**Background**

Growers spray rice paddies where tractors cannot go and where walking with a hose takes all day. Spraying contractors want an unmanned crop-spraying helicopter that a pilot flies by radio from the edge of the field. We are a specialist maker of light working aircraft, selling through dealers who train pilots and service the machines. We expect to build 120 a year.

**Goals**

- Carry 28 litres (28 kg) of spray.
- Let one person reload without tools, lifting no more than 20 kg at a time.
- Deliver at least 1.8 l/min through the growers' standard 110-degree, size 015 flat-fan tips. The spray circuit works at up to 3 bar.
- Treat a strip about 7 m wide in each pass.
- Fly for 25 minutes before taking on energy, all day, far from mains electricity.
- Come down under control if the drive fails.
- Let the pilot stop drive and spraying by radio, and a helper by hand at the machine.

**Constraints**

- Mass: 66 kg without spray or fuel; 105 kg at most at take-off.
- Rotor diameter: 3.5 m at most, to take off from farm tracks.
- Transport: a load space 3.3 m long, 1.4 m wide and 1.3 m high, with the main blades removed.
- Landings at 2 g on uneven ground.
- Air up to 35 °C, with rain, mud and spray chemicals.
- Main transmission: 1,000 flying hours between overhauls.
- Electrical system: 12 V, to suit the dealers' chargers and starter packs.
- Our shop works metal and forms plastic sheet. It has no laminating of fibre composites, and it cannot cut bevel gears.

**Design reasoning**

**What hovering at 105 kg asks**

The rotor must lift 1,030 N. I choose a diameter of 3,115 mm, which sweeps 7.6 m². In 35 °C air the ideal hover power is 7.9 kW, or about 13 kW at 60% efficiency. A 2.5 m rotor would need 16 kW. One at the 3.5 m limit would save 1.5 kW, but at the same tip speed its mast torque at full engine power rises by 12%.

Batteries for 25 minutes at 13 kW hold 5.4 kWh. At 200 Wh/kg and 80% discharge they weigh 34 kg before any motor, and there is no mains to refill them. A bought 390 cc liquid-cooled petrol twin gives 20.6 kW at 6,000 rpm. Engine, crankshaft, radiator and air system weigh about 20 kg, and the fuel 3.3 kg. After 4% gear loss and about 2.5 kW for the tail rotor, some 17 kW is left for lift.

**Two tanks beside the mast**

A single 28-litre tank, lifted off to be changed, breaks the 20 kg limit. Two 14-litre tanks weigh about 16 kg each when full, with cap and yoke. Their centres lie 306 mm either side of the mast and 20 mm ahead of it, so if the rest balances at the mast, emptying them moves the balance fore and aft by about 5 mm. Each plugs into a valved socket and is held by two thumb screws. They are rotomoulded in HDPE with 3 mm walls, which suits 240 a year and asks for large radii.

**From 6,000 to 870 rpm**

The ratio is 6.9. One bevel pair with a 15-tooth, module 3 pinion would need a crown wheel of about 310 mm, in a case about twice as wide. I split it: 46:20 in spur gears, then 45:15 in bevels, with a 135 mm crown wheel. We hob the spurs and buy the bevels. The case is sand-cast A356, parted on the centre plane, with draft and stock on the machined faces.

The engine's 32.8 N m becomes 226 N m at the mast, which puts 74 MPa of shear in its 25 mm section before the cross hole and keyseat add their concentrations. The hub is pinched on and cross-bolted. The bolt's 10 mm shoulder takes 226 / 0.025 = 9.0 kN in each shear plane, 116 MPa.

The bevel pinion overhangs its bearing. Tooth force is 75.4 N m / 19 mm = 4.0 kN, and the overhang raises the bearing load to about 6.3 kN. A 35 x 62 x 14 ball bearing would last little over 100 hours. The NU 1007 roller bearing, rated 36 kN, lasts (36/6.3)^(10/3) million turns, about 2,100 hours.

A centrifugal clutch rated 60 N m lets the engine idle. A 110 N m sprag freewheel lets both rotors run on if it stops.

**A two-blade teetering head**

Three blades would need a flapping hinge or a flexible root each. With two, one steel spindle rocks on a single pin and carries the blades' pull straight across. That pull is 17.5 kN a side. Beside the trunnion the spindle sees 36 MPa of tension and 74 MPa of bending from half the mast torque. The most highly stressed link is the M10 end screw: 17.5 kN / 58 mm² = 302 MPa, against 970 MPa proof for class 12.9. The roller thrust bearing in each grip is rated 69 kN static.

Without laminating, the blade is bonded metal: an extruded 6061 spar, 0.4 mm 5052 skins and a foam core. Extrusion asks for a constant section, so the taper lies in the skins. At the bolt hole the spar alone sees 17.5 kN / 304 mm² = 58 MPa, with no help from the bonded cuff.

**Moving the blades**

Three servos tilt and lift the swashplate. Mixing levers of 12 and 30 mm share each blade's load between the swashplate and a stabiliser bar. I assume 10 N m of feathering torque a blade. On the 50 mm horn that is 200 N, of which the swashplate takes 143 N. With both blades pulling together, each servo holds 95 N on a 25 mm arm, 2.4 N m against 3 rated. With the blades opposed, the worst servo sees about 3.9 N m, against a peak of 8.

**Holding the nose straight**

The tail axis lies 1,830 mm behind the mast, so the tail rotor must push 226 / 1.83 = 123 N. A shorter boom would need more thrust and bring the tail rotor under the main disc. The boom is a 60 x 1.5 mm 6061 tube, which that thrust stresses to 43 MPa at its rear clamp, before the screw holes further aft add their concentrations.

A 12 x 1.5 mm stainless shaft drives the tail at 6,000 rpm. Its longest span, about 470 mm, whirls near 7,800 rpm on stiff supports. Leaving out the second of the four hangers would make an 830 mm span that whirls at 2,500 rpm.

Each tail blade is glass-filled nylon moulded round a 2.5 mm 7075 tang. The tang takes the 3.6 kN pull at 139 MPa beside the bolt eye. Counterweights on the grips cancel most of the blades' twist toward flat pitch. I estimate 0.7 N m at the servo in hover and 1.7 at full pitch; it is rated 1, with a peak of 2.5.

**Frame, legs and shell**

The frame is laser-cut, folded 2.5 mm 5052, riveted into a box: at 120 a year it needs no dedicated tools. Two 14 x 25 mm 7075 bars, bent into arches, are the legs. At 2 g each skid pushes up with 515 N at each leg, 294 mm outboard of the edge of the keel's flat, where the leg bears: 151 N m, or 185 MPa against about 500 at yield. No hole pierces the bends.

The shell is vacuum-formed ASA, 2 mm thick and 1.5 mm at the tail fins. Its hood and cowl split at the mast, so they come off with the rotor in place. An insulating jacket covers the silencer and exhaust pipes to protect the nose panels.

**Spray inside the rotor's wash**

Four tips at 0.5 l/min give 2 l/min at 2.2 bar. Three would give just under 1.8 even at 3 bar. The outer tips are about 1.77 m apart, well inside the rotor tips, whose vortices would carry droplets away; the downwash spreads the strip. A 12 V gear pump draws from both tanks, and a 3 bar relief valve returns to its suction side. The booms fold forward 65 degrees against friction.

**Wires and hoses**

No wire crosses a continuously turning joint. The power board sits in a gasketed box with potted grommets, and feeds the servos, radio and lamps through separate fuses. The stop button, a separate radio wire and the processor each cut ignition and pump. Looms follow the frame, with edge trim where they pass its windows. Fuel and spray hoses have ear clips, except the two feed hoses to the booms, which have crimped ferrules.

**Building and servicing**

Legs, skids, battery and fuel tank go on the frame first. The gearbox is built on the bench and lowered in, followed by engine, exhaust and radiator. The tail boom, its shaft and its gearbox go in as one unit. Swashplate, electrics, tail covers, tail rotor and sprayer follow, then head, shell, tanks and blades. Each main blade comes off with one bolt. Both gearboxes have a sight glass, breather and drain.

**Check against the brief**

- Dry mass, 66 kg: missed. The pieces add up to about 75 kg, to be confirmed on the scales. Metal blades and boom are part of the price of having no laminating. Bought composite ones cannot close the gap of 9 kg, since the two blades and the boom weigh only about 6 kg together. Will the buyer accept the extra mass?
- Take-off at 105 kg with 28 litres: missed by about 1.3 kg. The tanks hold 28 litres, but until weight is saved the pilot fills 26.5, less a litre for each kilogram that the tail changes and flow sensors below add. A lithium iron phosphate starter battery would save about 1.5 kg, if the dealers' chargers suit it.
- Reloading: met, about 16 kg a tank where 20 is allowed, no tools.
- Flow: met on rated figures, 2 l/min against 1.8. Tightness at 3 bar and the 7 m strip: to be tested.
- Flight time: 4.4 litres at 9.2 l/h gives 29 minutes even at full power, 4 more than asked; to be tested.
- Rotor: met, 3.12 m of at most 3.5.
- Transport: met, 2.92 m long and about 1.15 m wide with booms folded and stabiliser along the body. Height is 1.08 m, or about 1.16 m with the bar tipped to its stop. The load space is 3.3 x 1.4 x 1.3 m.
- Landing at 2 g: the legs see 185 MPa on four feet, and 371 if uneven ground puts the load on two, both under the 500 at yield. The skids, saddles and keel still need their sums; drop test to come.
- Engine-off landing: not shown yet. The freewheel and battery allow it, but the rate of descent and the rotor's energy for the flare must be worked out first; to be tested in flight.
- Stops: met by radio for the pilot. The helper's, by hand at the machine, is missed while the rotor turns. The button on the rear bulkhead lies about 1 m inside the edge of a disc that is only about 1 m above the ground, so it is of use only while the rotor stands still. Each machine therefore comes with a hand-held radio stop, which the helper carries outside the disc and tries before the day's first flight. It works the same radio wire as the pilot's transmitter; its reach is to be tested. Will the buyer take it in place of a stop at the machine? There is no rotor brake, so the rotors coast after either stop, and everyone must stay outside the disc until they stand still.
- Transmission, 1,000 hours: the bearings meet it by their sums at constant full power. The gear teeth's life in bending and pitting isn't worked out yet; the whole is to be tested. The input shaft's front bearing carries about 1.6 kN, under which a 6203 ball bearing would last about 700 hours. The NJ 203 roller bearing, rated 17 kN, lasts (17/1.6)^(10/3) million turns, about 7,300 hours, in the same 40 mm seat. That leaves the NU 1007, with its 2,100 hours, as the first bearing to wear out: the mast's lower 6204, rated 13.5 kN, carries about 2.6 kN and lasts (13.5/2.6)^3 million turns, some 2,700 hours.
- 35 °C, rain and chemicals: the fan's 0.48 m³/s carries off 12 kW with a 22 °C rise. Cooling, panel temperature and sealing against rain and mud are to be tested. Resistance to chemicals is open: EPDM swells in oil-based sprays, so the spray hoses, cap gaskets and vent valves must be proved on the growers' products or change to another rubber.
- 12 V: met. All loads in flight together draw 13 A. With a 9 A generator the 7 Ah battery would give up about 1.7 Ah in 25 minutes; it would be flat after four flights, and the controls could fail. So the generator has two windings of 9 A, each with its own regulator. One charges through the engine's plug, the other through the 6 mm² starter lead, and 5 A are left to refill the battery. A full day's charge balance is to be tested.

Other weak spots: at full torque the tail blades work at a mean lift coefficient of 0.8, which leaves little yaw reserve, and their servo exceeds its continuous rating at full pitch. The hangers' rubber sleeves lower the shaft's whirling speed. So the tail needs wider blades, a stronger servo and a fifth hanger in the longest shaft span. Still to be worked out are the blades' chord, the counterweights and servo torque that follow from it, and how to screw in a hanger where the boom slides through its clamps. If one tank fails to drain, the balance moves sideways by up to 48 mm, so a flow sensor in each suction hose must stop the pump when only one tank drains. The power board needs two more inputs for them. The stresses above leave out fatigue, which needs its own sums at the blades' eyes, the spindle's fillets, the mast's hole and keyseat, the boom's screw holes and the end screws with their preload.

The model doesn't have the tail changes or the flow sensors yet. Its release waits for them, for the open sums and for the buyer's answers on the mass and the helper's stop.

design.py (build123d, millimetres) builds the pieces and their assembly, and ends with product, the parts list, where each made piece names the folder of its shop programs. Part 1 of 6:

FILE: design.py
"""Unmanned crop-spraying helicopter. X to the right, Y toward the nose, Z up; the mast stands on X = Y = 0."""

import functools
import math
from collections import defaultdict
from contextlib import contextmanager

from build123d import *


# Duty: 105 kg at take-off; 870 rpm and 226 N m at the mast; 17.5 kN of pull at each main blade and 3.6 kN at each tail blade; landings at 2 g.
# 42CrMo4 is used as sold, at 30 HRC. Cap screws are of class 12.9. Screws in tapped metal take thread locker, pressed pins, keyed hubs and
# control bearings retaining compound, gearbox flanges, plugs and spray threads anaerobic sealant. Ball bearings outside the gearboxes are sealed

X, Y, Z = Vector(1, 0, 0), Vector(0, 1, 0), Vector(0, 0, 1)
SIDES = (1, -1)
PITCH = {3: 0.5, 4: 0.7, 5: 0.8, 6: 1, 8: 1.25, 10: 1.5, 12: 1.75}
CLEAR, WASHER_T = {3: 3.4, 4: 4.5, 5: 5.5, 6: 6.6, 8: 9}, {6: 1.6, 8: 2, 10: 2}
LEAD_IN, PRESS, BEARING_FIT, LIGHT_FIT, RIVET_HOLE, CLINCH_HOLE = 0.5, 0.03, 0.011, 0.01, 4.1, {4: 5.4, 5: 6.4}
BAR_PLAY, COUPLING_PLAY = 0.04, 0.06  # ground off the stock tubes of the stabiliser bar and of the tail shaft, so that they slide into their bores
EDGE_BREAK = 0.3  # on the cut edges of the sheet pieces that a hand meets; they are drawn square
KEY_HEIGHT, KEY_DEPTH = {3: 3, 5: 5, 6: 6, 8: 7}, {3: 1.8, 5: 3, 6: 3.5, 8: 4}  # DIN 6885
HUB_LAND = 1  # the step on a gear's hub that meets only the inner ring of its bearing
SNAP_RINGS = {  # SW on a shaft, SB in a bore: diameter of the seat, of the groove and of the ring's free edge; thickness; width of the groove
    "SW 14": (14, 13.4, 16.9, 1, 1.1), "SW 15": (15, 14.4, 17.6, 1, 1.1), "SW 50": (50, 48.6, 53.2, 1.5, 1.6),
    "SB 24": (24, 24.8, 21.3, 1, 1.1), "SB 62": (62, 63.4, 58.8, 1.5, 1.6), "SB 65": (65, 66.4, 61.8, 1.5, 1.6),
}  # fmt: skip

# Main dimensions
HEIGHT, HUB_Z, BAR_Z = 1078, 975, 1054
ROTOR_R, BAR_R, TAIL_R = 1557.5, 685, 275
DRIVE_Z, TAIL_Y, TAIL_HUB_X = 600, -1830, 100
AZIMUTH, BLADE_PITCH, CONING, TEETER = 118, 10, 1.8, 2.1
TAIL_LEAN, TAIL_PITCH = 40, 8

# Shell. Plan rows: z, half width, y of the widest place, y of the nose, half width at the back, y of the back
SKIN, SEAM, BUTT, DRAWN = 2, 0.5, 0.12, 0.87  # steep walls are drawn thinner
SILL_Z, WAIST_Z, ROOF_Z, COWL_Z, BACK_Y = 395, 660, 800, 872, -490
BODY_ROWS = [(380, 184, 340, 720, 132, -500), (450, 200, 340, 795, 138, -500), (520, 207, 340, 810, 141, -500), (600, 212, 320, 775, 141, -500), (675, 204, 280, 705, 137, -500)]
HOOD_ROWS = [(650, 208, 280, 732, 140), (700, 195, 230, 672, 138), (740, 176, 170, 612, 130), (775, 153, 110, 545, 116), (ROOF_Z, 130, 60, 480, 100)]
BACK_CORNER, BACK_LEAN = 42, 38  # the hood's back leans forward of upright
BODY_SEAM = [(-150, 680), (150, 570), (200, 380)]
SIDE_VENTS = [[(-392, 618), (-300, 606), (-300, 508), (-392, 516)], [(-150, 546), (-55, 546), (-55, 484), (-150, 478)], [(-112, 584), (-28, 634), (-40, 574)]]
VENT_WELL, WELL_X = [(-399, 626), (-292, 612), (-292, 500), (-399, 509)], 145  # the dished floor round the rearmost vent
FILLER_OPENING = [(-113, 556, 20), (-67, 556, 20), (-67, 632, 20), (-113, 632, 20)]  # on the left, in place of the third vent
SIDE_OPENINGS = {1: SIDE_VENTS, -1: [*SIDE_VENTS[:2], FILLER_OPENING]}
HOOD_VENT = [(-316, 756), (-222, 738), (-172, 676), (-262, 692)]
NOSE_VENT = [(480, 600), (640, 560), (640, 532), (480, 555)]
WINDOW, WINDOW_UP = (160, 112), 72
COWL_ROWS = [(ROOF_Z - 4, 118, -215, 215), (822, 100, -185, 190), (848, 82, -145, 155), (COWL_Z + 4, 68, -110, 125)]
SCOOP_ROWS = [(ROOF_Z - 4, 80, 255, 450), (818, 74, 275, 450), (832, 62, 310, 450), (838, 48, 345, 450)]
# Tail rows: y, half width, bottom, top
CONE_ROWS = [(-1620, 46, 548, 652), (-1150, 55, 535, 650), (-850, 70, 495, 650), (-620, 93, 432, 652), (-480, 107, 398, 656)]
CONE_END_Y = -1600
POD_ROWS = [(-1916, 9, 590, 610), (-1906, 22, 574, 626), (-1885, 34, 557, 643), (-1850, 41, 544, 656), (-1780, 45, 541, 659), (-1700, 46, 542, 658), (-1580, 46, 549, 651)]
# Root and tip of the upper and the lower fin: z, half thickness, trailing edge, leading edge
FIN_ROWS = [[(610, 21, -1890, -1745), (770, 8, -1900, -1856)], [(590, 30, -1888, -1722), (311, 8, -1912, -1868)]]
FIN_SKIN, FIN_PAD, FIN_BLEND = 1.5, 1, 6
BLISTER_R, BLISTER_X, BLISTER_RUN, SLIDER_OPENING = 55, 74, 110, 92
# Fastener recesses: y, z, x of the seat
SIDE_SEATS = [(-430, 440, 127.5), (-430, 540, 127.5), (20, 420, 172.5), (-205, 612, 172.5)]
NOSE_SEATS = [(250, 420, 172.5), (220, 540, 192.5), (452, 500, 192.5)]
CONE_SEATS = [(-570, DRIVE_Z, 80), (-980, DRIVE_Z, 55), (-1400, DRIVE_Z, 40)]
POD_SEATS = {1: [(-1630, DRIVE_Z, 40), (TAIL_Y + 80, DRIVE_Z, 68)], -1: [(-1630, DRIVE_Z, 40), (TAIL_Y + 45, DRIVE_Z, 40)]}
FIN_TIES, CONE_TIES, POD_POST = [(-1848, 690, 10), (-1863, 400, 10)], [(-620, 460, 55), (-850, 540, 55)], 10  # posts that join the two halves
TAB_YS, TAB_REACH, TAB_T, TAB_HOLE, WELL_NUT_D = (-400, 60, 320), 12, 1.5, 5, 8  # tabs that join the hood's rim to the panels under it
HOOD_SCREWS = [(s * 62, y) for y in (-200, 200) for s in SIDES]
GPS_Y, COMPASS_AT = -310, Vector(12, -690, 651)

# Main blade: span stations and the trailing edge at each
BLADE_NOSE, BLADE_FLAT, BLADE_HALF, BLADE_SKIN, BLADE_LAP, GLUE = -25, (-8, 14), 8, 0.4, 8, 0.08
TIP_PLATE_T, TIP_SCREWS, CUFF_END, CUFF_HALF, LAG_WASHER = 2, (-11, 6), 180, 10, 1.5
SPAR_SPAN, BLADE_BOLT_R, BLADE_PIN_D, CHEEK, PIN_SHORT = (120, ROTOR_R - TIP_PLATE_T), 148, 16, 21, 0.25
BLADE_ROWS = [(CUFF_END + SEAM, 47), (320, 142), (640, 99), (SPAR_SPAN[1] - BUTT, 71)]

# Spray tanks
TANK, TANK_EDGE, TANK_WALL = (206, 340, 256), 74, 3
TANK_X, TANK_Y, TANK_Z, OUTLET_D = 306, 20, 260, 16
NECK_D, NECK_PITCH, NECK_TOP, MOUTH_D, CAP_SKIRT, CAP_RELIEF = 140, 4, 308, 124, 24, 6  # the cap's thread is turned, not moulded
NECK_WELD, NECK_BORE = 278, 116
GASKET_T, GASKET_SQUEEZE, VENT_Y = 2, 0.4, 30

# Landing gear
LEG_SECTION, LEG_X, LEG_YS = (14, 25), 351, (-250, 290)  # unpierced where it bends: 185 MPa at 2 g, against 500 at yield
SADDLE_X, SADDLE_SCREW, SADDLE_HIGH, SADDLE_GAP = 62, 18, 20, 0.6  # the gap under the keel stays open on the thinnest leg
LEG_FOOT, LEG_SHIN, LEG_KNEE, LEG_SHOULDER_R = 2, 113, (62, 190), 150
SKID_D, SKID_WALL, SKID_LOOP_R, SKID_YS, SKID_HOLE, SKID_COLLAR = 22, 2, 50, (-295, 435), 9, 3

# Frame
FRAME_T, FRAME_X, FLANGE, RIVET_IN = 2.5, 80, 30, 20
KEEL_Z, DECK_Z, BED_Z, SHELF_Z = 336, 562, 520, 640
KEEL_RIVETS, DECK_RIVETS, BED_RIVETS = (-460, -330, -170, -20, 130, 260), (-64, -40, -16, 26, 50, 74), (205, 250, 305, 360, 420)
BULKHEAD_RIVETS = [(64, z) for z in (410, 490, 570)]
SIDE_OUTLINE = [(BACK_Y + 5, 342, 0), (320, 342), (400, 486), (502, 486), (502, 514), (252, 514), (238, 556), (-110, 556), (-150, 638), (BACK_Y + 5, 638, 0)]
SIDE_WINDOWS = [[(-405, 400), (-290, 400), (-405, 560)], [(-250, 410), (-175, 410), (-175, 585), (-375, 585)], [(-135, 400), (-5, 400), (-5, 522), (-135, 522)], [(45, 400), (215, 400), (160, 515), (45, 515)]]
BOOM_D, BOOM_WALL, BOOM_YS = 60, 1.5, (TAIL_Y + 30, -150)
CLAMP_YS, CLAMP_T, CLAMP_SCREW_ZS, PINCH_DROP, SHELF_SCREW_X = (-465, -170), 16, (615, 629), 41, 50
FUEL_TANK, FUEL_Y, BATTERY, BATTERY_Y, STRAP_T, STRAP_FOOT = (148, 230, 160), -20, (87, 150, 93), -370, 1.5, 14
FILLER_AT, FILLER_WAY, FILLER_LONG, FILLER_NECK = Vector(-50, -70, 126), Z.rotate(Axis.Y, -47), 48, 170
SIDE_TIES = {  # cable-tie mounts: y, z, way of the bundle, its diameter
    1: {"right_upper": (-395, 610, Z, 6), "right_middle": (-416, 490, Z, 6), "radio_lead": (-280, 384, Y, 4), "right_lower": (-400, 382, Z, 6), "tail_upper": (-345, 612, Z, 4), "right_aerial": (-300, 354, Y, 3)},
    -1: {"left_upper": (-395, 610, Z, 6), "left_middle": (-421, 490, Z, 4), "left_lower": (-400, 382, Z, 4), "feed": (-320, 612, Z, 10), "starter_aft": (-155, 535, Y, 12), "starter_middle": (5, 540, Y, 12), "starter_fore": (140, 540, Y, 12)},
}
STOP_AT, RADIO_AT, RADIO_SCREWS = (-100, 424), (-100, 364), (-30, 30)

# Main gearbox: 46/20 x 45/15 = 6.9, so 6,000 rpm at the crank is 870 at the mast
SPUR_MODULE, SPUR_TEETH, BEVEL_MODULE, BEVEL_TEETH, BEVEL_FACE, BEVEL_SHIFT = 2, (20, 46), 3, (15, 45), 22, 0.25
CENTRES = SPUR_MODULE * sum(SPUR_TEETH) / 2
COUNTER_Z, CASE_FLOOR, CASE_TOP, CASE_BACK, CASE_FRONT = DRIVE_Z + CENTRES, 636, 704, -60, 102
CASE_BORE, CASE_BOWL, CASE_WALL, CASE_TUNNEL, CASE_FEET = 144, 141, 4.5, 27, [(s * 60, y) for s in SIDES for y in (-48, 48)]
PINION_SPAN, PINION_BORE, PINION_FLOOR, PINION_KEY, ROLLER_SPAN = (46, 102), 22, 63, 66, (75, 89)
SPUR_Y, SPUR_FACE, SPUR_HUB, COVER_T, COVER_HIGH = 105, 20, 24, 31, 50
TOWER_SCREWS, TOWER_PCR, TOWER_PILOT, TOWER_FLANGE, TOWER_TOP, LIFT_BEARING_Z = (-10, 66, 114, 190, 230, 310), 80, 3, 8, 808, 775
MAST_D, MAST_TOP, HUB_BOLT_Z, HUB_BOLT_D = 25, 953, 940, 10
INPUT_END, FREEWHEEL_Y, ENGINE_Y, ENGINE_TOP = -98, 154, 340, 665
FREEWHEEL_D, FREEWHEEL_LONG = 47, 22
ENGINE_FEET, MOUNT_HIGH = [(s * 45, ENGINE_Y + y) for s in SIDES for y in (-75, 75)], 20
CLUTCH_Y, CRANK_END, CRANK_SHOULDER, DOG_D, DOG_R = 190, 202, 237, 12, 40
PORT_X, PORT_Z, PORT_SCREW, PIPE_D, PIPE_MOVES = 137, 550, 24, 25, [95, (90, 50), 26]
PORT_GASKET = (26, 32, 2)  # bore, diameter, and thickness once the flange has crushed it into its recess
SILENCER_AT, SILENCER_D, SILENCER_HALF, PIPE_YAW, TAILPIPE_X, BAFFLE_X, LAGGING = Vector(0, 450, 405), 90, 145, 10, 22, 70, 10
PIPE_LAGGING, PIPE_BARE = 5, 8  # the jacket's sleeve on each exhaust pipe: its thickness, and its start below the port
RADIATOR_Y, RADIATOR_SCREWS, COOLANT_Z, FAN_D = 528, [(479, 500), (493, 500)], 625, 200
THROTTLE_Z, THROTTLE_SERVO_Y = 692, 270
FUEL_PUMP_AT, FUEL_PUMP_SCREW, FUEL_PUMP_SPIGOT = Vector(62, 272, 605), 26, 16  # its pad on the crankcase
FUEL_PORTS = {"in": Vector(12, 22, 20), "out": Vector(-12, 22, 20)}  # where each hose ends on the pump

# Rotor controls. On the rotor X lies along the first blade and Y along the stabiliser bar
BALL, SHANK = 6, 17  # half the width of a rod end's ball; its centre to the end of its shank
SWASH_Z, SWASH_R, STAR_R, STAR_DROP, SWASH_BEARING = 848, 47, 58, 18, (-6, 1)
SERVO_ANGLES, SERVO_Z, SERVO_DECK_T, STAY_X = (30, 150, 270), 750, 3, 50
SERVOS = {  # case from, to, half width, depth; lugs from, to; their holes; arm; screw
    "large": dict(case=(-16, 50, 15, 58), lugs=(-14, -10), holes=[(x, s * 8.5) for x in (-21, 55) for s in SIDES], arm=25, screw=4),
    "small": dict(case=(-10, 30, 10, 38), lugs=(-14, -11), holes=[(x, s * 5) for x in (-14, 34) for s in SIDES], arm=14, screw=3),
}
ARM_TOP = 9
WASHOUT_Z, WASHOUT_HALF, WASHOUT_OUT, DRIVE_PINS = 896, 22, 40, [(s * 9, -s * 16) for s in SIDES]
MIXER_X, MIXER_FACE, MIXER_BELL, LEVER_T = 12, 44, 30, 8
HUB_HALF, HUB_BOTTOM, FORK_TOP, FORK_X, BUTTON_T = 30, 919, 1069, 20, 4.5
HUB_SHANK, HUB_SLIT, HUB_SLIT_TOP, HUB_PINCH = (26, 21), 2, 946, [(s * 19.5, 926) for s in SIDES]
SPINDLE_D, SPINDLE_HALF, GRIP_D, GRIP_SPAN, HORN_FLAT, HORN_T, HORN_SCREWS = 25, 94, 52, (32, 104), 24, 10, (46.5, 56.5)
GRIP_BORE, GRIP_FLANGE, THRUST_SPAN, FORK_BASE, FORK_HALF, FORK_SCREWS = 42, 66, (62, 73), 115, 16.5, [(x * 16, y * 22) for x in SIDES for y in SIDES]
END_WASHER_T, COLLAR, TAIL_COLLAR = 6, (20.1, (40, 8), (26, 9)), (8.1, (21, 3), (12, 4))  # a collar: its bore, then (diameter, end) steps
TEETER_PIN_D, TEETER_PIN_HALF, TEETER_RING_Y, TRUNNION_D, TRUNNION_HALF, DAMPER_D, DAMPER_X = 14, 34, 31.5, 34, 13, 38, 18
SEESAW_HALF, BAR_D, BAR_WALL, PADDLE_ARM, SLEEVE_END, PADDLE_ROOT, PADDLE_PIN = 27, 8, 2, 42, 135, 490, 660

# Tail, measured from the crossing of its two shafts: mitre gears give 6,000 rpm
TAIL_MODULE, TAIL_TEETH, SHAFT_D, SHAFT_WALL, COUPLING_PIN, COUPLING_SEAT = 1.5, (18, 18), 12, 1.5, 13, 25
TAIL_CASE_X, TAIL_COVER_SCREWS, SPIGOT_END, PINION_SHAFT_END = (-33, 17), [(y * 19, z * 19) for y in SIDES for z in SIDES], 60, 90
TAIL_COVER_HIGH, RETAINER_T, RETAINER_HIGH, HANGER_PLAY = 11.5, 4, 7, 0.3
TAIL_PLUGS = {"Tail breather": (Vector(-8, 0, 24), Z), "Tail drain plug": (Vector(-8, 0, -24), -Z), "Tail sight glass": (Vector(-8, -24, 0), -Y)}  # 25 ml of SAE 90
RING_X, CROSS_X, RING_PIN_Y, CRANK_Y, CRANK_ARM, TAIL_SERVO_Y, TAIL_SHELF_SCREWS = 42, 64, 22, 56, 20, 106, (37, 46)
TAIL_HORN, TAIL_BOLT_R, TAIL_PIN_D, TAIL_CHEEK = (21.5, 24), 70, 10, 13.5
TAIL_GRIP_D, TAIL_FLAT, TAIL_FLAT_END, TAIL_SPINDLE, TAIL_SLOT, TAIL_ROOT_T, RING_BEARING = 30, 14, 27, 40, 50, 8, (-1, 4)
TANG_T, TANG_END = 2.5, 112
TAIL_WEIGHT = (4.1, 9, 22)  # bore, diameter, length; square to the chord, it cancels most of the blade's centrifugal twist toward flat pitch

# Sprayer
TRAY_T, HANGER_T, TRAY_Z, TRAY_X, TRAY_YS, HANGER_RIVETS = 3, 2, 256, 324, (-85, 140), [(x, 232) for x in (-190, -65, 65, 190)]
HANGER_BOLTS = [(s * 65, y) for s in SIDES for y in (TRAY_YS[0] + 15, TRAY_YS[1] - 15)]
SPRAY_HINGE, SPRAY_RISE, SPRAY_FOLD, SPRAY_D = Vector(290, 108, 224), 8.5, 65, 22
DROPS, DROP_PORT, STEM, SPRAY_WALL, BARB_D = (160, 576), -22, (-31, -103), 2, 7
BRACKET_SCREWS = [(-22, -13), (20, 13)]
PUMP_AT, PUMP_SCREWS, MANIFOLD_X, FEED_Z = Vector(0, 100, TRAY_Z - TRAY_T), [(x * 27, y * 22) for x in SIDES for y in SIDES], 105, 135
YOKE_T, YOKE_SCREWS, SOCKET_SCREW = 3, [(178, TANK_Y + s * 38) for s in SIDES], 22

# Electrics
LAMP_X, LAMP_Z, LAMP_D, LAMP_SCREW, AERIAL_AT = 110, 355, 102, 18, (26, 324)
BOARD, BOARD_Y, BOARD_Z = (130, 130, 1.6), -308, SHELF_Z + 8
BOX_HALF, BOX_HIGH, BOX_WALL, BOX_DRAFT, BOX_FLANGE, BOX_SEAL, LID_T = 70.5, 70, 2, 3, (87, 80), (3, 2), 1.5  # the gasket free and squeezed
LID_SCREWS = [(s * 80.5, y) for s in SIDES for y in (-70, 8, 70)]
BOX_PORTS = {  # for each harness: the way out of the box, the place along that wall, its height, and the bore of its grommet
    "servo_port": (X, 30, 50, 7), "tail_port": (X, -10, 50, 4), "radio_port": (X, -38, 50, 5.5), "panel_port": (-Y, 0, 36, 4),
    "engine_port": (-X, -30, 52, 9), "battery_port": (-X, 14, 56, 9), "pump_port": (-X, 42, 50, 7), "controller_port": (Y, 42, 52, 4),
}  # fmt: skip
FUSE_STUDS, POST_AT = {"starter": -25, "board": -47}, (31, 55)
BOARD_HOLES = [(x, y) for x in (-60, 0, 60) for y in (-60, 0, 60)]
SOCKETS = {  # the board's connectors, and the net of each pin
    "battery": ("J1", "GND BAT"), "panel": ("J2", "MAIN GND CRANK START"), "stop": ("J3", "STOP GND"), "engine": ("J4", "IGN START GND CHARGE"),
    "right servo": ("J5", "GND VS1 PWM1"), "left servo": ("J6", "GND VS2 PWM2"), "rear servo": ("J7", "GND VS3 PWM3"),
    "throttle": ("J8", "GND VS4 PWM4"), "tail servo": ("J9", "GND VS5 PWM5"), "pump": ("J10", "PUMP GND"),
    "amber lamp": ("J11", "VLAMP AMBER"), "red lamp": ("J12", "VLAMP RED"), "speed": ("J13", "+5V RPM GND"),
    "radio": ("J14", "VRADIO CANH CANL GND KILL"), "controller": ("J15", "VFC CANH CANL GND"),
}  # fmt: skip
CONTROLLER_Y, CONTROLLER_SCREWS = -199, [(x * 36, y * 16) for x in SIDES for y in SIDES]
RADIO_SOCKETS = {"radio": (20, 12), "compass": (60, 10), "right aerial": (28, -12), "left aerial": (46, -12)}
IGNITION_SOCKET, STARTER_STUD, EARTH_STUD = Vector(-80, 268, 702), Vector(-88, 240, 650), Vector(-62, 262, 575)
CHANNEL_YS = (-1545, -665)
PANEL_FOOT_Y, SWITCH_UP, SWITCH_X = -452, 62, 28


# ---------------------------------------------------------------- features

notes = defaultdict(list)


def piece(make):
    """Builds a piece once, and keeps with it the holes, seats and turned outline that its drawing calls out."""

    @functools.cache
    @functools.wraps(make)
    def built(*sizes):
        notes.clear()
        part = make(*sizes)
        part.notes = {kind: list(found) for kind, found in notes.items()}
        return part

    return built


def on(at, z=Z, x=None):
    """The place whose origin is at, and whose Z points along z."""
    z = Vector(z).normalized()
    x = Vector(x) if x is not None else (X if abs(z.X) < 0.9 else Y)
    return Plane(Vector(at), x - z * x.dot(z), z).location


def spin(outline, place=Location(), mode=Mode.ADD):
    """Revolves an outline of (radius, z) about the Z of a place; a third number rounds its corner."""
    revolve(rounded(outline, 0, Plane.XZ).moved(place), Axis.Z.located(place), mode=mode)


def boss(at, along, d, length, mode=Mode.ADD):
    spin([(0, 0), (d / 2, 0), (d / 2, length), (0, length)], on(at, along), mode)


def block(xs, ys, zs, edge=0, mode=Mode.ADD):
    low = [min(span) for span in (xs, ys, zs)]
    box = Solid.make_box(*(abs(b - a) for a, b in (xs, ys, zs)), Plane(tuple(low)))
    add(box.fillet(edge, box.edges()) if edge else box, mode=mode)


def stepped(start, *steps):
    """(radius, z) corners of a run of (diameter, end) steps; a change of fit is a short taper."""
    before = [(0, start), *steps]
    return [(d / 2, z) for (last, a), (d, b) in zip(before, steps) for z in (a + LEAD_IN * (abs(d - last) < 0.1), b)]


def turned(outside, bore=None, edge=LEAD_IN, sharp=(), blends=()):
    """A lathe piece about Z; each square outer corner takes a lead-in chamfer, but for those whose z is in sharp. blends: (z, radius) of filleted shoulders."""
    ring = [Vector(p) for p in outside + (bore or [(0, outside[0][1]), (0, outside[-1][1])])[::-1]]
    outline = []
    for a, b, c in zip(ring[-1:] + ring, ring, ring[1:] + ring):
        come, go = (b - a).normalized(), (c - b).normalized()
        cut = min(edge, (b - a).length / 2.5, (c - b).length / 2.5)
        corners = [b - come * cut, b + go * cut] if cut and b.X and b.Y not in sharp and come.cross(go).Z > 0.99 else [b]
        outline += [(p.X, p.Y, *(r for z, r in blends if z == b.Y and come.cross(go).Z < -0.99)) for p in corners]
    notes["outline"] = outline
    spin(outline)


def hole(at, along, d, depth, reamed=False):
    """A through hole that enters at a point."""
    at, along = Vector(at), Vector(along).normalized()
    notes["holes"].append(dict(at=tuple(at), along=tuple(along), d=d, depth=depth, through=True, reamed=reamed))
    boss(at, along, d, depth, Mode.SUBTRACT)


def blind(at, along, d, depth):
    """A reamed dowel hole."""
    notes["holes"].append(dict(at=tuple(Vector(at)), along=tuple(along), d=d, depth=depth, drilled=depth + 0.5, through=False, reamed=True))
    boss(at, along, d, depth + 0.5, Mode.SUBTRACT)


def tapped(at, along, m, depth, through=False):
    """A metric coarse thread; a blind one is drilled two pitches deeper."""
    at, along = Vector(at), Vector(along).normalized()
    pilot, drilled = round(m - PITCH[m], 1), depth + 2 * PITCH[m]
    notes["holes"].append(dict(at=tuple(at), along=tuple(along), d=pilot, tap=m, depth=depth, drilled=drilled, through=through))
    floor = [(0, depth)] if through else [*stepped(depth, (pilot, drilled)), (0, drilled + 0.3 * pilot)]
    spin([(0, 0), *stepped(0, (m, depth)), *floor], on(at, along), Mode.SUBTRACT)


def thread(at, along, d, length, male=True, pitch=None):
    """Calls out a thread on a plain diameter."""
    ends = {"from": list(Vector(at)), "to": list(Vector(at) + Vector(along).normalized() * length)}
    notes["threads"].append({"male": male, "d": d, "pitch": pitch or PITCH[d], **ends})


def seat(at, along, d, depth, edge=LEAD_IN):
    """A bored H7 seat with a lead-in."""
    notes["seats"].append(dict(at=tuple(Vector(at)), along=tuple(along), d=d, depth=depth, edge=edge))
    spin([(0, 0), (d / 2 + edge, 0), (d / 2, edge), (d / 2, depth), (0, depth)], on(at, along), Mode.SUBTRACT)


def groove(place, ring):
    """The groove of a snap ring, from a place along its Z."""
    fitted, floor, _, _, width = SNAP_RINGS[ring]
    notes["grooves"].append(dict(ends=[tuple((place * Pos(0, 0, z)).position) for z in (0, width)], d=fitted, floor=floor, width=width))
    spin(oblong((floor / 2, fitted - floor / 2), (0, width)), place, Mode.SUBTRACT)


def keyseat(d, width, start, length, tight=0):
    """A DIN 6885 key seat on the +X side of a shaft of diameter d."""
    depth, ends = KEY_DEPTH[width], (start + width / 2, start + length - width / 2)
    notes["keyseats"].append(dict(centres=[(d / 2, 0, z) for z in ends], width=width, depth=depth))
    half = (width - tight) / 2
    plate(oblong((-half, half), (start, start + length)), half - 0.01, Plane.YZ, d / 2 - depth, d, Mode.SUBTRACT)


def keyway_top(d, width):
    return d / 2 - KEY_DEPTH[width] + KEY_HEIGHT[width] + 0.2


def land_d(d, width):
    """The step at the end of a keyed hub is so small that the keyway runs right through it."""
    return math.floor(4 * keyway_top(d, width)) / 2


def keyway(d, width, span):
    block((0, keyway_top(d, width)), (-width / 2, width / 2), span, mode=Mode.SUBTRACT)


def hexagon(across, span, place=Location(), mode=Mode.ADD):
    plate([tuple(polar(across / math.sqrt(3), 60 * k))[:2] for k in range(6)], 0, Plane(place), *span, mode)


def pipe(path, d, bore):
    start = Plane(path @ 0, z_dir=path % 0)
    sweep(Face(Wire.make_circle(d / 2, start), [Wire.make_circle(bore / 2, start)]), path)


def rounded(corners, r, plane=Plane.XY):
    """A polygon with corners of radius r; a third number at a corner is its own radius."""
    face = Face(Wire.make_polygon([(*p[:2], 0) for p in corners]))
    for u, v, own in ((*p, r)[:3] for p in corners):
        if own:
            face = face.fillet_2d(own, [face.vertices().sort_by_distance((u, v, 0))[0]])
    return face.moved(plane.location)


def plate(corners, r, plane, start, end, mode=Mode.ADD):
    extrude(rounded(corners, r, plane.offset(start)), end - start, plane.z_dir, mode=mode)


def oblong(us, vs):
    return [(us[0], vs[0]), (us[1], vs[0]), (us[1], vs[1]), (us[0], vs[1])]


def both_sides(half):
    return half + [(-u, *rest) for u, *rest in half[::-1] if u]


def polar(r, angle, z=0):
    return Vector(r * math.cos(math.radians(angle)), r * math.sin(math.radians(angle)), z)


def folded(line, t, plane, start, end, r=None):
    """Sheet of thickness t to the left of a line of corners, bent at inside radius r, from start to end along the plane's normal."""
    points = [Vector(p) for p in line]
    ways = [(b - a).normalized() for a, b in zip(points, points[1:])]
    lefts = [Z.cross(w) for w in ways]
    other = [p + (a + b) * (t / (1 + a.dot(b))) for p, a, b in zip(points, lefts[:1] + lefts, lefts + lefts[-1:])]
    face = Face(Wire.make_polygon(points + other[::-1]))
    for k in range(1, len(points) - 1):
        left_turn = ways[k - 1].cross(ways[k]).Z > 0
        for corner, outer in ((points[k], left_turn), (other[k], not left_turn)):
            face = face.fillet_2d((r or t) + t * outer, [face.vertices().sort_by_distance(corner)[0]])
    extrude(face.moved(plane.offset(start).location), end - start, plane.z_dir)


def bent(start, heading, moves, plane):
    """The centre line of a bent bar: a move is a straight length, or (angle to the left, radius)."""
    at, way, edges = Vector(start), Vector(heading), []
    for move in moves:
        if isinstance(move, tuple):
            centre = at + Z.cross(way) * math.copysign(move[1], move[0])
            middle, end = (centre + (at - centre).rotate(Axis.Z, move[0] * f) for f in (0.5, 1))
            edges.append(Edge.make_three_point_arc(at, middle, end))
            at, way = end, way.rotate(Axis.Z, move[0])
        else:
            edges.append(Edge.make_line(at, at + way * move))
            at = at + way * move
    return Wire(edges).moved(plane.location)


SIDE_VIEW = Plane.YZ  # sketch in (y, z), depth along +X
REAR_VIEW = Plane.XZ  # sketch in (x, z), depth along -Y


# ---------------------------------------------------------------- lofted skins


def even(rows, count):
    """Rows at even steps on curves that pass through the given ones without overshoot."""
    steps = [math.hypot(b[0] - a[0], b[1] - a[1]) ** 0.7 for a, b in zip(rows, rows[1:])]
    rates = [[(v - u) / h for u, v in zip(a, b)] for a, b, h in zip(rows, rows[1:], steps)]
    slopes = [rates[0], *([2 * p * q / (p + q) if p * q > 0 else 0 for p, q in zip(a, b)] for a, b in zip(rates, rates[1:])), rates[-1]]
    out = []
    for i in range(count):
        s, k = i * sum(steps) / (count - 1), 0
        while k < len(steps) - 1 and s > steps[k]:
            s, k = s - steps[k], k + 1
        t, h = s / steps[k], steps[k]
        weights = ((1 + 2 * t) * (1 - t) ** 2, t * t * (3 - 2 * t), t * (1 - t) ** 2 * h, t * t * (t - 1) * h)
        out.append([sum(w * v for w, v in zip(weights, column)) for column in zip(rows[k], rows[k + 1], slopes[k], slopes[k + 1])])
    return out


def inset(rows, wall, inward):
    """The rows of the room inside a wall; inward gives the way in which each column moves."""
    near = [(rows[max(k - 1, 0)], rows[min(k + 1, len(rows) - 1)]) for k in range(len(rows))]
    return [[v + way * wall * math.hypot(1, (b[i] - a[i]) / (b[0] - a[0])) for i, (v, way) in enumerate(zip(row, inward))] for row, (a, b) in zip(rows, near)]


def quarter(a, corner, b, full):
    a, corner, b = Vector(a), Vector(corner), Vector(b)
    return [a, a + (corner - a) * full, b + (corner - b) * full, b]


def closed(curves):
    """A section from the Bezier curves of its right half."""
    left = [[Vector(-p.X, p.Y, p.Z) for p in c[::-1]] for c in curves[::-1]]
    across = [Edge.make_line(curves[-1][-1], left[0][0])] if curves[-1][-1].X else []
    return Wire([*(Edge.make_bezier(*c) for c in curves), *across, *(Edge.make_bezier(*c) for c in left)])


def plan(z, half, wide_y, nose_y, back_half, back_y, corner):
    """The shell seen from above: a full nose, flanks that taper aft, and a flat back."""
    shoulder, knee = Vector(back_half, back_y + corner, z), Vector(half, (wide_y + back_y) / 2, z)
    heel = shoulder + (shoulder - knee) * (corner / (knee.Y - shoulder.Y))
    return closed([quarter((0, nose_y, z), (half, nose_y, z), (half, wide_y, z), 0.6), quarter((half, wide_y, z), knee, shoulder, 0.67), quarter(shoulder, heel, heel - X * corner, 0.55)])


def pod(rows, wall, upright=False, full=0.62, count=12):
    """A body of oval sections along Y, or along Z if upright. Rows: station, half width, and the two ends of the oval."""
    point = (lambda x, s, v: (x, v, s)) if upright else (lambda x, s, v: (x, s, v))
    ovals = []
    for s, half, low, high in inset(even(rows, count), wall, (0, -1, 1, -1)):
        widest = point(half, s, (low + high) / 2)
        ovals.append(closed([quarter(point(0, s, high), point(half, s, high), widest, full), quarter(widest, point(half, s, low), point(0, s, low), full)]))
    return Solid.make_loft(ovals)


def recesses(seats, wall, side, above=SKIN, deep=40):
    """Dished seats for the panel screws."""
    for y, z, x in seats:
        floor = 8 + 0.4 * wall
        spin([(0, 0), (floor, 0), (floor + deep, deep), (0, deep)], on((side * (x + above - wall), y, z), X * side, Y + Z * 0.3), Mode.SUBTRACT)


def back_y(z):
    return BACK_Y + (z - WAIST_Z) * math.tan(math.radians(BACK_LEAN))


BACK_NORMAL = Vector(0, -1, 0).rotate(Axis.X, -BACK_LEAN)
WINDOW_PLANE = Plane(Vector(0, BACK_Y, WAIST_Z) + BACK_NORMAL.cross(X) * WINDOW_UP, X, BACK_NORMAL)
WINDOW_PIN = Vector(0, WINDOW[1] / 2 + 5, 5)
HINGE_SCREWS, WINDOW_SCREWS = ([(s * 12, WINDOW_PIN.Y + up) for s in SIDES] for up in (12, -22))


def body_form(seats, side, wall=0):
    with BuildPart() as form:
        add(Solid.make_loft([plan(*row, BACK_CORNER - wall) for row in inset(even(BODY_ROWS, 8), wall, (0, -1, 0, -1, -1, 1))]))
        well = offset(rounded(VENT_WELL, 12, SIDE_VIEW.offset(side * (WELL_X - wall))), 0.01 + 0.58 * wall, mode=Mode.PRIVATE)
        extrude(well, 30, X * side, taper=-30, mode=Mode.SUBTRACT)
        recesses(seats, wall, side)
    return form.part


def hood_form(wall=0):
    rows = inset([[*row, back_y(row[0])] for row in even(HOOD_ROWS, 8)], wall, (0, -DRAWN, 0, -DRAWN, -DRAWN, 1))
    with BuildPart() as form:
        add(Solid.make_loft([plan(*row, BACK_CORNER - 0.7 * wall) for row in rows]))
        if wall:
            split(bisect_by=Plane.XY.offset(ROOF_Z - wall), keep=Keep.BOTTOM)
    return form.part


@functools.cache
def rim_tabs(side):
    """For each tab's y, the plane on the outside of the shell through its two screws; its X points up across the seam."""
    forms, planes = (body_form([], side), hood_form()), {}
    for y in TAB_YS:
        middle, out = forms[0].find_intersection_points(Axis((side * 300, y, WAIST_Z), -X * side))[0]
        rough = Plane(on(middle + out * 20, out, Z))
        low, high = (form.find_intersection_points(Axis(rough.from_local_coords((k * TAB_REACH, 0)), -out))[0][0] for k, form in zip((-1, 1), forms))
        planes[y] = Plane(on((low + high) / 2, (high - low).cross(rough.y_dir), high - low))
    return planes


def tab_holes(side, toward, up):
    """The screw holes over (1) or under (-1) the seam, ahead of the mast (1) or behind it (-1)."""
    for y, tab in rim_tabs(side).items():
        if y * toward > 0:
            hole(tab.from_local_coords((up * TAB_REACH, 0, 1)), -tab.z_dir, TAB_HOLE, SKIN + 2)


def cone_form(side, wall=0):
    with BuildPart() as form:
        add(pod(CONE_ROWS, wall, full=0.68))
        recesses(CONE_SEATS + CONE_TIES, wall, side)
    return form.part


def fin_form(side, skin=0):
    """The tail pod, with its two fins blended in."""
    limbs, wall = [], DRAWN * skin
    if side > 0:  # the barrel over the pitch slider and its servo
        with BuildPart(mode=Mode.PRIVATE) as barrel:
            for x, draft in ((-5, 1), (BLISTER_X - wall, -2)):
                with BuildSketch(SIDE_VIEW.offset(x)), Locations((TAIL_Y + BLISTER_RUN / 2, DRIVE_Z)):
                    SlotCenterToCenter(BLISTER_RUN, 2 * (BLISTER_R + draft - wall))
            loft()
            fillet(barrel.faces().sort_by(Axis.X)[-1].edges(), 5 - wall)
        limbs.append(barrel.part)
    for rows in FIN_ROWS:
        root, tip = inset(rows, skin, (0, -0.95, 1, -DRAWN))[0], inset(rows, skin, (0, -0.95, 1.2, -DRAWN))[1]
        tip[0] += math.copysign(skin, root[0] - tip[0])
        limbs.append(Solid.make_loft([Wire([Edge.make_ellipse((fore - aft) / 2, half, Plane((0, (aft + fore) / 2, z), Y, Z))]) for z, half, aft, fore in (root, tip)], ruled=True))
    with BuildPart() as form:
        add(pod(POD_ROWS, wall, full=0.68, count=16))
        block((-99, 99), (POD_ROWS[0][0] + 1 + wall, 0), (0, 900), mode=Mode.INTERSECT)
        for limb in limbs:
            add(limb)
            fillet(form.edges(Select.NEW), FIN_BLEND + wall)
        recesses(POD_SEATS[side] + FIN_TIES, skin, side, FIN_PAD + FIN_SKIN, 15)
    return form.part


def scoop_form(wall=0):
    with BuildPart() as form:
        add(pod(SCOOP_ROWS, wall, upright=True, full=0.75, count=7))
        if wall:
            split(bisect_by=Plane.XY.offset(SCOOP_ROWS[-1][0] - wall), keep=Keep.BOTTOM)
    return form.part


# ---------------------------------------------------------------- shell


def seam_cut(toward):
    """What is trimmed from a lower panel at the slanted seam, toward the nose (1) or the tail (-1)."""
    line = [(y - toward * SEAM, z - toward * SEAM) for y, z in BODY_SEAM]
    return [*line, (toward * 900, line[-1][1]), (toward * 900, line[0][1])]


def lower_panel(side, seats, vents, toward):
    with BuildPart() as panel:
        add(body_form(seats, side))
        add(body_form(seats, side, SKIN), mode=Mode.SUBTRACT)
        block((side * SEAM, side * 300), (BACK_Y + SEAM, 900), (SILL_Z, WAIST_Z - SEAM), mode=Mode.INTERSECT)
        plate(seam_cut(toward), 0, SIDE_VIEW, -300, 300, Mode.SUBTRACT)
        for vent in vents:
            plate(vent, 6, SIDE_VIEW, -300, 300, Mode.SUBTRACT)
        for y, z, x in seats:
            hole((side * (x + SKIN), y, z), -X * side, CLEAR[4], SKIN)
        tab_holes(side, -toward, -1)
    return panel.part


@piece
def make_side_panel(side):
    return lower_panel(side, SIDE_SEATS, SIDE_OPENINGS[side], 1)


@piece
def make_nose_panel(side):
    return lower_panel(side, NOSE_SEATS, [NOSE_VENT], -1)


ROOF_OPENINGS = [(oblong((-85, 85), (-130, 130)), 70), (oblong((-50, 50), (300, 410)), 25)]  # mast and engine air
RADIATOR_INLETS = [[(s * 8, 560), (s * 95, 545), (s * 70, 640), (s * 8, 670)] for s in SIDES]
WINDOW_OPENING = oblong((14 - WINDOW[0] / 2, WINDOW[0] / 2 - 14), (8 - WINDOW[1] / 2, WINDOW[1] / 2 - 8))
HOOD_OPENINGS = {
    1: [*ROOF_OPENINGS, *((inlet, 10) for inlet in RADIATOR_INLETS)],
    -1: [ROOF_OPENINGS[0], ([tuple(WINDOW_PLANE.from_local_coords(p))[:2] for p in WINDOW_OPENING], 11)],
}


def hood_screws(toward):
    return [(x, y) for x, y in HOOD_SCREWS if y * toward > 0]


@piece
def make_hood(toward):
    """The front (1) or rear (-1) half: they part at the mast, and come off with the rotor in place."""
    with BuildPart() as hood:
        add(hood_form())
        add(hood_form(SKIN), mode=Mode.SUBTRACT)
        block((-300, 300), (toward * SEAM, toward * 900), (WAIST_Z + SEAM, 900), mode=Mode.INTERSECT)
        for corners, r in HOOD_OPENINGS[toward]:
            plate(corners, r, Plane.XY, WAIST_Z, ROOF_Z + 1, Mode.SUBTRACT)
        for x, y in hood_screws(toward):
            hole((x, y, ROOF_Z), -Z, CLEAR[4], SKIN)
        for s in SIDES:
            tab_holes(s, toward, 1)
        if toward > 0:
            for s in SIDES:  # for the trimming buck, under the scoop
                hole((s * 64, 355, ROOF_Z), -Z, CLEAR[4], SKIN)
        else:
            plate(HOOD_VENT, 6, SIDE_VIEW, -300, 300, Mode.SUBTRACT)
            hole((0, GPS_Y, ROOF_Z), -Z, 12.5, SKIN)
            for at in HINGE_SCREWS:
                hole(WINDOW_PLANE.from_local_coords((*at, 0.5)), -BACK_NORMAL, CLEAR[4], SKIN + 1)
    return hood.part


@piece
def make_hood_tab():
    with BuildPart() as tab:
        with BuildSketch():
            SlotCenterToCenter(2 * TAB_REACH, 15)
            with GridLocations(2 * TAB_REACH, 0, 2, 1):
                Circle(WELL_NUT_D / 2, mode=Mode.SUBTRACT)
        extrude(amount=TAB_T)
    return tab.part


def cowl_form(wall=0):
    return pod(COWL_ROWS, wall, upright=True, count=7)


def cowl_foot():
    """The outline of the cowl's flange."""
    _, half, aft, fore = COWL_ROWS[0]
    half, aft, fore = half + 8, aft - 20, fore + 20
    return Face(closed([quarter((0, fore, ROOF_Z), (half, fore, ROOF_Z), (half, 0, ROOF_Z), 0.66), quarter((half, 0, ROOF_Z), (half, aft, ROOF_Z), (0, aft, ROOF_Z), 0.66)]))


@piece
def make_mast_cowl(toward):
    with BuildPart() as cowl:
        add(cowl_form())
        extrude(cowl_foot(), SKIN, Z)
        block((-300, 300), (toward * SEAM, toward * 300), (ROOF_Z, COWL_Z), mode=Mode.INTERSECT)
        add(cowl_form(SKIN), mode=Mode.SUBTRACT)
        for x, y in hood_screws(toward):
            hole((x, y, ROOF_Z + SKIN), -Z, CLEAR[4], SKIN)
    return cowl.part


@piece
def make_air_scoop():
    with BuildPart() as scoop:
        add(scoop_form())
        block((-99, 99), (0, 425), (ROOF_Z + GLUE, 900), mode=Mode.INTERSECT)
        add(scoop_form(SKIN), mode=Mode.SUBTRACT)
    return scoop.part


@piece
def make_tail_cone(side):
    with BuildPart() as cone:
        add(cone_form(side))
        block((side * BUTT, side * 300), (CONE_END_Y + SEAM, BACK_Y - 3), (0, 900), mode=Mode.INTERSECT)
        add(cone_form(side, SKIN), mode=Mode.SUBTRACT)
        for y, z, x in CONE_SEATS + CONE_TIES:
            hole((side * (x + SKIN), y, z), -X * side, CLEAR[4], SKIN)
        if side > 0:
            hole(COMPASS_AT, -Z, 10, 5)
    return cone.part


@piece
def make_fin(side):
    with BuildPart() as fin:
        add(fin_form(side))
        block((side * BUTT, side * 300), (-2000, CONE_END_Y - SEAM), (0, 900), mode=Mode.INTERSECT)
        add(fin_form(side, FIN_SKIN), mode=Mode.SUBTRACT)
        if side > 0:
            boss((BLISTER_X - 4, TAIL_Y, DRIVE_Z), X, SLIDER_OPENING, 5, Mode.SUBTRACT)
        for y, z, x in POD_SEATS[side] + FIN_TIES:
            hole((side * (x + FIN_PAD + FIN_SKIN), y, z), -X * side, CLEAR[4], FIN_SKIN)
    return fin.part


# ---------------------------------------------------------------- main blade (X along the span, Y toward the trailing edge)


SPAR_HALF = BLADE_HALF - BLADE_SKIN - GLUE


def outlined(upper, lower):
    """The face between two runs of edges, closed where their ends stand apart."""
    ends = [(upper[0] @ 0, lower[0] @ 0), (upper[-1] @ 1, lower[-1] @ 1)]
    return Face(Wire([*upper, *lower, *(Edge.make_line(a, b) for a, b in ends if (a - b).length > 0.001)]))


def blade_nose(x, side, grow=0):
    nose, crest = BLADE_NOSE - grow, side * (BLADE_HALF + grow)
    return Edge.make_bezier(*quarter((x, nose, 0), (x, nose, crest), (x, BLADE_FLAT[0] + grow, crest), 0.55))


def spar_section(x, grow=0):
    """The leading edge itself, with a rebate for each skin."""
    halves = []
    for s in SIDES:
        nose, (step, back) = blade_nose(x, s, grow), (Vector(x, y + grow, s * (SPAR_HALF + grow)) for y in BLADE_FLAT)
        halves.append([nose, Edge.make_line(nose @ 1, step), Edge.make_line(step, back)])
    return outlined(*halves)


def skin_line(x, trailing, side, under=0, spare=0):
    """Across a skin, or so far under its outside: the land on the spar, the curve over the core, and the lap on the other skin."""
    high, low = side * (BLADE_HALF - under), side * (BLADE_SKIN + GLUE / 2 - under)
    crest, lap = Vector(x, BLADE_FLAT[1], high), Vector(x, trailing - BLADE_LAP, low)
    return [Edge.make_line((x, BLADE_FLAT[0] - spare, high), crest), Edge.make_bezier(crest, crest + Y * (lap.Y - crest.Y) * 0.35, lap), Edge.make_line(lap, (x, trailing + spare, low))]


@piece
def make_blade_spar():
    root, tip = SPAR_SPAN
    with BuildPart() as spar:
        extrude(spar_section(root), tip - root, X)
        hole((BLADE_BOLT_R, 0, BLADE_HALF), -Z, BLADE_PIN_D, 2 * BLADE_HALF, reamed=True)
        for y in TIP_SCREWS:
            tapped((tip, y, 0), -X, 4, 10)
    return spar.part


@piece
def make_blade_skin(side):
    with BuildPart() as skin:
        loft([outlined(*(skin_line(*row, side, under, -BUTT) for under in (0, BLADE_SKIN))) for row in BLADE_ROWS], ruled=True)
    return skin.part


CORE_REACH = 0.88  # of the skin's curve; adhesive fills the wedge behind it


@piece
def make_blade_core():  # rigid closed-cell foam
    with BuildPart() as core:
        loft([outlined(*([skin_line(*row, s, BLADE_SKIN + GLUE)[1].trim(0, CORE_REACH)] for s in SIDES)) for row in BLADE_ROWS], ruled=True)
    return core.part


@piece
def make_blade_cuff():
    root, nose = SPAR_SPAN[0], BLADE_NOSE - 2.5
    with BuildPart() as cuff:
        plate([(nose, -CUFF_HALF, 9), (17, -CUFF_HALF), (17, CUFF_HALF), (nose, CUFF_HALF, 9)], 1.5, SIDE_VIEW, root, CUFF_END)
        extrude(spar_section(root, GLUE), CUFF_END - root, X, mode=Mode.SUBTRACT)
        hole((BLADE_BOLT_R, 0, CUFF_HALF), -Z, BLADE_PIN_D, 2 * CUFF_HALF, reamed=True)
    return cuff.part


@piece
def make_tip_plate():
    tip, halves = SPAR_SPAN[1], []
    for s in SIDES:
        land, curve, _ = skin_line(tip, BLADE_ROWS[-1][1], s)
        halves.append([blade_nose(tip, s), land, curve.trim(0, 0.95)])
    with BuildPart() as cap:
        extrude(outlined(*halves), TIP_PLATE_T, X)
        punched(SIDE_VIEW.offset(tip), [(y, 0) for y in TIP_SCREWS], CLEAR[4])
    return cap.part


# ---------------------------------------------------------------- spray tanks


def tank_form(wall=0):
    """The closed moulding, standing on z = 0; its mouth is cut out afterwards."""
    w, long, high = TANK
    with BuildPart() as form:
        block((wall - w / 2, w / 2 - wall), (wall - long / 2, long / 2 - wall), (wall, high - wall), TANK_EDGE - wall)
        boss((0, 0, high / 2), Z, NECK_D - 2 * wall, NECK_WELD - wall - high / 2)
        fillet(form.edges(Select.NEW), 0.8 + wall)
        fillet(form.edges().sort_by(Axis.Z)[-1], 6 - wall)
    return form.part


@piece
def make_spray_tank():
    with BuildPart() as tank:
        add(tank_form())
        add(tank_form(TANK_WALL), mode=Mode.SUBTRACT)
        boss((0, 0, NECK_WELD), -Z, NECK_BORE, TANK_WALL, Mode.SUBTRACT)
        hole((0, 0, 0), Z, OUTLET_D, TANK_WALL)
    return tank.part


CAP_CORE = [(NECK_D / 2 - 2.3, 0), (NECK_D / 2 - 2.05, -CAP_SKIRT)]


def cap_form():
    """The moulding, before its thread is cut."""
    with BuildPart() as cap:
        spin([(0, 0), *CAP_CORE, (NECK_D / 2 + 3.5, -CAP_SKIRT), (NECK_D / 2 + 3.5, 5), (0, 5)])
        plate([(0, 4), (90, 2.6), (90, 6), (-90, 6), (-90, 2.6)], 0, SIDE_VIEW, -90, 90, Mode.SUBTRACT)  # draft on the top
        arch = rounded(both_sides([(71, 2, 0), (68, 52, 24)]), 0, REAR_VIEW)
        with BuildPart():  # a broad rim on a web with two finger holes
            extrude(arch, 11, both=True, taper=1)
            for s in SIDES:
                extrude(rounded(both_sides([(67.7, -2, 0), (64.6, 48.5, 20.5)]), 0, REAR_VIEW.offset(s * 1.6)), 10, -Y * s, taper=-1, mode=Mode.SUBTRACT)
                plate([(s * 4, 12), (s * 59, 12), (s * 56, 40, 12), (s * 4, 40)], 5, REAR_VIEW, -2, 2, Mode.SUBTRACT)
    return cap.part


@piece
def make_tank_cap():
    with BuildPart() as cap:
        add(cap_form())
        boss((0, 0, -1), -Z, NECK_D, CAP_SKIRT, Mode.SUBTRACT)
        boss((0, 0, -1), -Z, NECK_D + 0.4, CAP_RELIEF, Mode.SUBTRACT)
        hole((0, VENT_Y, 4), -Z, 4, 4)  # breather
        thread((0, 0, -CAP_SKIRT), Z, NECK_D, CAP_SKIRT - CAP_RELIEF - 1, False, NECK_PITCH)
    return cap.part


@piece
def make_cap_gasket():
    with BuildPart() as gasket:
        with BuildSketch():
            Circle(NECK_D / 2 - 2.5)
            Circle(MOUTH_D / 2 - 3, mode=Mode.SUBTRACT)
        extrude(amount=GASKET_T)
    return gasket.part


# ---------------------------------------------------------------- landing gear


def leg_moves():
    angle, r = LEG_KNEE
    a = math.radians(angle)
    rise = KEEL_Z - LEG_SECTION[0] / 2 - LEG_FOOT - LEG_SHIN - r * math.sin(a) - LEG_SHOULDER_R * (1 - math.sin(a))
    flat = LEG_X - r * (1 - math.cos(a)) - rise * math.tan(a) - LEG_SHOULDER_R * math.cos(a)
    up = [LEG_SHIN, LEG_KNEE, rise / math.cos(a), (90 - angle, LEG_SHOULDER_R)]
    return [*up, 2 * flat, *up[::-1]]


SKID_BOLT_ZS = (SKID_D / 2, SKID_D / 2 + 2 * SKID_LOOP_R)
SKID_START = (LEG_YS[0] + 22, SKID_BOLT_ZS[1])

SKID_MOVES = [SKID_START[0] - SKID_YS[0], (180, SKID_LOOP_R), SKID_YS[1] - SKID_YS[0], (180, SKID_LOOP_R), SKID_YS[1] - LEG_YS[1] + 22]


@piece
def make_leg():
    t, wide = LEG_SECTION
    with BuildPart() as leg:
        with BuildSketch(Plane((LEG_X, 0, LEG_FOOT))):
            Rectangle(t, wide)
        sweep(path=bent((LEG_X, LEG_FOOT), (0, 1), leg_moves(), REAR_VIEW))
        for s in SIDES:
            for z in SKID_BOLT_ZS:
                hole((s * (LEG_X + t / 2), 0, z), -X * s, CLEAR[6], t)
    return leg.part


@piece
def make_leg_saddle():
    """Hangs under z = 0; its screws draw the leg against the keel before its own faces meet it."""
    (t, wide), half = LEG_SECTION, SADDLE_SCREW + 7
    with BuildPart() as saddle:
        plate(oblong((-7, 7), (-half, half)), 5, Plane.XY, -SADDLE_HIGH, -SADDLE_GAP)
        block((-8, 8), (-wide / 2 - 0.1, wide / 2 + 0.1), (-t, 0), mode=Mode.SUBTRACT)
        for s in SIDES:
            hole((0, s * SADDLE_SCREW, -SADDLE_GAP), -Z, CLEAR[6], SADDLE_HIGH - SADDLE_GAP)
    return saddle.part


@piece
def make_skid():
    with BuildPart() as skid:
        pipe(bent(SKID_START, (-1, 0), SKID_MOVES, SIDE_VIEW), SKID_D, SKID_D - 2 * SKID_WALL)
        for y in LEG_YS:
            for z in SKID_BOLT_ZS:
                hole((SKID_D / 2 + 0.1, y, z), -X, SKID_HOLE, SKID_D + 0.2)
    return skid.part


# ---------------------------------------------------------------- frame


def punched(plane, spots, d, reach=FRAME_X + 10):
    """Laser-cut round holes, through all that lies within reach of a plane."""
    extrude([Face(Wire.make_circle(d / 2, Plane(plane.from_local_coords((*p, 0)), plane.x_dir, plane.z_dir))) for p in spots], reach, both=True, mode=Mode.SUBTRACT)


def channel(z, way, ys, rivets):
    """A channel between the frame sides, its flanges up (1) or down (-1)."""
    folded([(-way * FRAME_X, z + way * FLANGE), (-way * FRAME_X, z), (way * FRAME_X, z), (way * FRAME_X, z + way * FLANGE)], FRAME_T, REAR_VIEW, -ys[1], -ys[0])
    punched(SIDE_VIEW, [(y, z + way * RIVET_IN) for y in rivets], RIVET_HOLE)
    return Plane.XY.offset(z)


def strap_feet(size, y):
    return [(0, y + s * (size[1] / 2 + STRAP_FOOT)) for s in SIDES]


STRAP_SCREWS = strap_feet(FUEL_TANK, FUEL_Y) + strap_feet(BATTERY, BATTERY_Y)
RADIO_HOLES = [(RADIO_AT[0] + y, KEEL_Z + RIVET_IN) for y in RADIO_SCREWS]
SIDE_RIVETS = [(y, z) for ys, z in ((KEEL_RIVETS, KEEL_Z + RIVET_IN), (DECK_RIVETS, DECK_Z - RIVET_IN), (BED_RIVETS, BED_Z - RIVET_IN)) for y in ys]
SADDLE_SCREWS = [(s * SADDLE_X, y + k * SADDLE_SCREW) for s in SIDES for y in LEG_YS for k in SIDES]
CLAMP_SCREWS = [(y, z) for y in CLAMP_YS for z in CLAMP_SCREW_ZS]


@piece
def make_keel():
    with BuildPart() as keel:
        web = channel(KEEL_Z, 1, (BACK_Y + 5, 320), KEEL_RIVETS)
        punched(web, SADDLE_SCREWS, CLEAR[6])
        punched(web, STRAP_SCREWS + HANGER_BOLTS, CLINCH_HOLE[5])
        punched(web, [(0, y) for y in (BATTERY_Y, -195, -65, 25, 170, 235)], 55)
        punched(SIDE_VIEW.offset(FRAME_X), RADIO_HOLES, CLEAR[4], 5)
    return keel.part


@piece
def make_gear_deck():
    with BuildPart() as deck:
        web = channel(DECK_Z, -1, (-75, 85), DECK_RIVETS)
        punched(web, CASE_FEET, CLEAR[8])
        punched(web, [(0, 0)], 55)
    return deck.part


@piece
def make_engine_bed():
    with BuildPart() as bed:
        web = channel(BED_Z, -1, (185, 468), BED_RIVETS)
        punched(web, ENGINE_FEET, CLEAR[8])
        punched(web, HOOD_SCREWS[2:], CLEAR[4])
        punched(web, [(0, ENGINE_Y)], 100)
        punched(SIDE_VIEW, [NOSE_SEATS[2][:2]], CLEAR[4])
    return bed.part


@piece
def make_frame_side(side):
    outer = FRAME_X + FRAME_T
    with BuildPart() as wall:
        plate(SIDE_OUTLINE, 8, SIDE_VIEW, FRAME_X, outer)
        folded([(outer - FLANGE, BACK_Y), (outer, BACK_Y), (outer, BACK_Y + 10)], FRAME_T, Plane.XY, 390, 590)
        for window in SIDE_WINDOWS:
            plate(window, 14, SIDE_VIEW, 0, 99, Mode.SUBTRACT)
        punched(SIDE_VIEW, SIDE_RIVETS, RIVET_HOLE)
        punched(SIDE_VIEW, CLAMP_SCREWS + RADIATOR_SCREWS, CLEAR[5])
        punched(SIDE_VIEW, [at[:2] for at in SIDE_SEATS + NOSE_SEATS] + RADIO_HOLES * (side > 0), CLEAR[4])
        punched(REAR_VIEW.offset(-BACK_Y), BULKHEAD_RIVETS, RIVET_HOLE)
        if side > 0:  # a key reaches the boom's clamp screws
            punched(SIDE_VIEW, [(y, DRIVE_Z - PINCH_DROP) for y in CLAMP_YS], 12)
        else:
            mirror(about=Plane.YZ, mode=Mode.REPLACE)
    return wall.part


LAMP_SCREWS = [(s * LAMP_X + k * LAMP_SCREW, LAMP_Z) for s in SIDES for k in SIDES]
TAIL_LEAD_AT, COMPASS_LEAD_AT = (0, DRIVE_Z - 62), (99, 425)


@piece
def make_bulkhead():
    face = REAR_VIEW.offset(-BACK_Y)
    with BuildPart() as bulkhead:
        plate(both_sides([(24, 302), (54, 338), (140, 338), (140, 378), (112, 396), (120, 520), (118, WAIST_Z - SEAM, 3)]), 8, face, 0, FRAME_T)
        punched(face, [(0, DRIVE_Z)], BOOM_D + 2)
        punched(face, [TAIL_LEAD_AT, COMPASS_LEAD_AT], 19)
        plate(both_sides([(35, 430), (45, 512)]), 20, face, 0, FRAME_T, Mode.SUBTRACT)
        punched(face, both_sides(BULKHEAD_RIVETS), RIVET_HOLE)
        punched(face, [STOP_AT], 16.5)
        punched(face, LAMP_SCREWS, CLEAR[4])
        punched(face, both_sides([(LAMP_X, LAMP_Z)]), 12)
        punched(face, both_sides([AERIAL_AT]), CLEAR[6])
    return bulkhead.part


@piece
def make_boom_clamp():
    top = SHELF_Z - DRIVE_Z
    with BuildPart() as clamp:
        plate(both_sides([(13, -48, 2), (13, -36, 6), (38, -22, 25), (38, 8, 6), (FRAME_X, 8, 1), (FRAME_X, top, 1)]), 0, Plane.XY, -CLAMP_T / 2, CLAMP_T / 2)
        seat((0, 0, CLAMP_T / 2), -Z, BOOM_D, CLAMP_T)
        block((-3, 3), (-50, 0), (-9, 9), mode=Mode.SUBTRACT)
        hole((13, -PINCH_DROP, 0), -X, CLEAR[5], 10)
        tapped((-13, -PINCH_DROP, 0), X, 5, 10, through=True)
        for s in SIDES:
            tapped((s * SHELF_SCREW_X, top, 0), -Y, 4, 11)
            for z in CLAMP_SCREW_ZS:
                tapped((s * FRAME_X, z - DRIVE_Z, 0), -X * s, 5, 11)
    return clamp.part
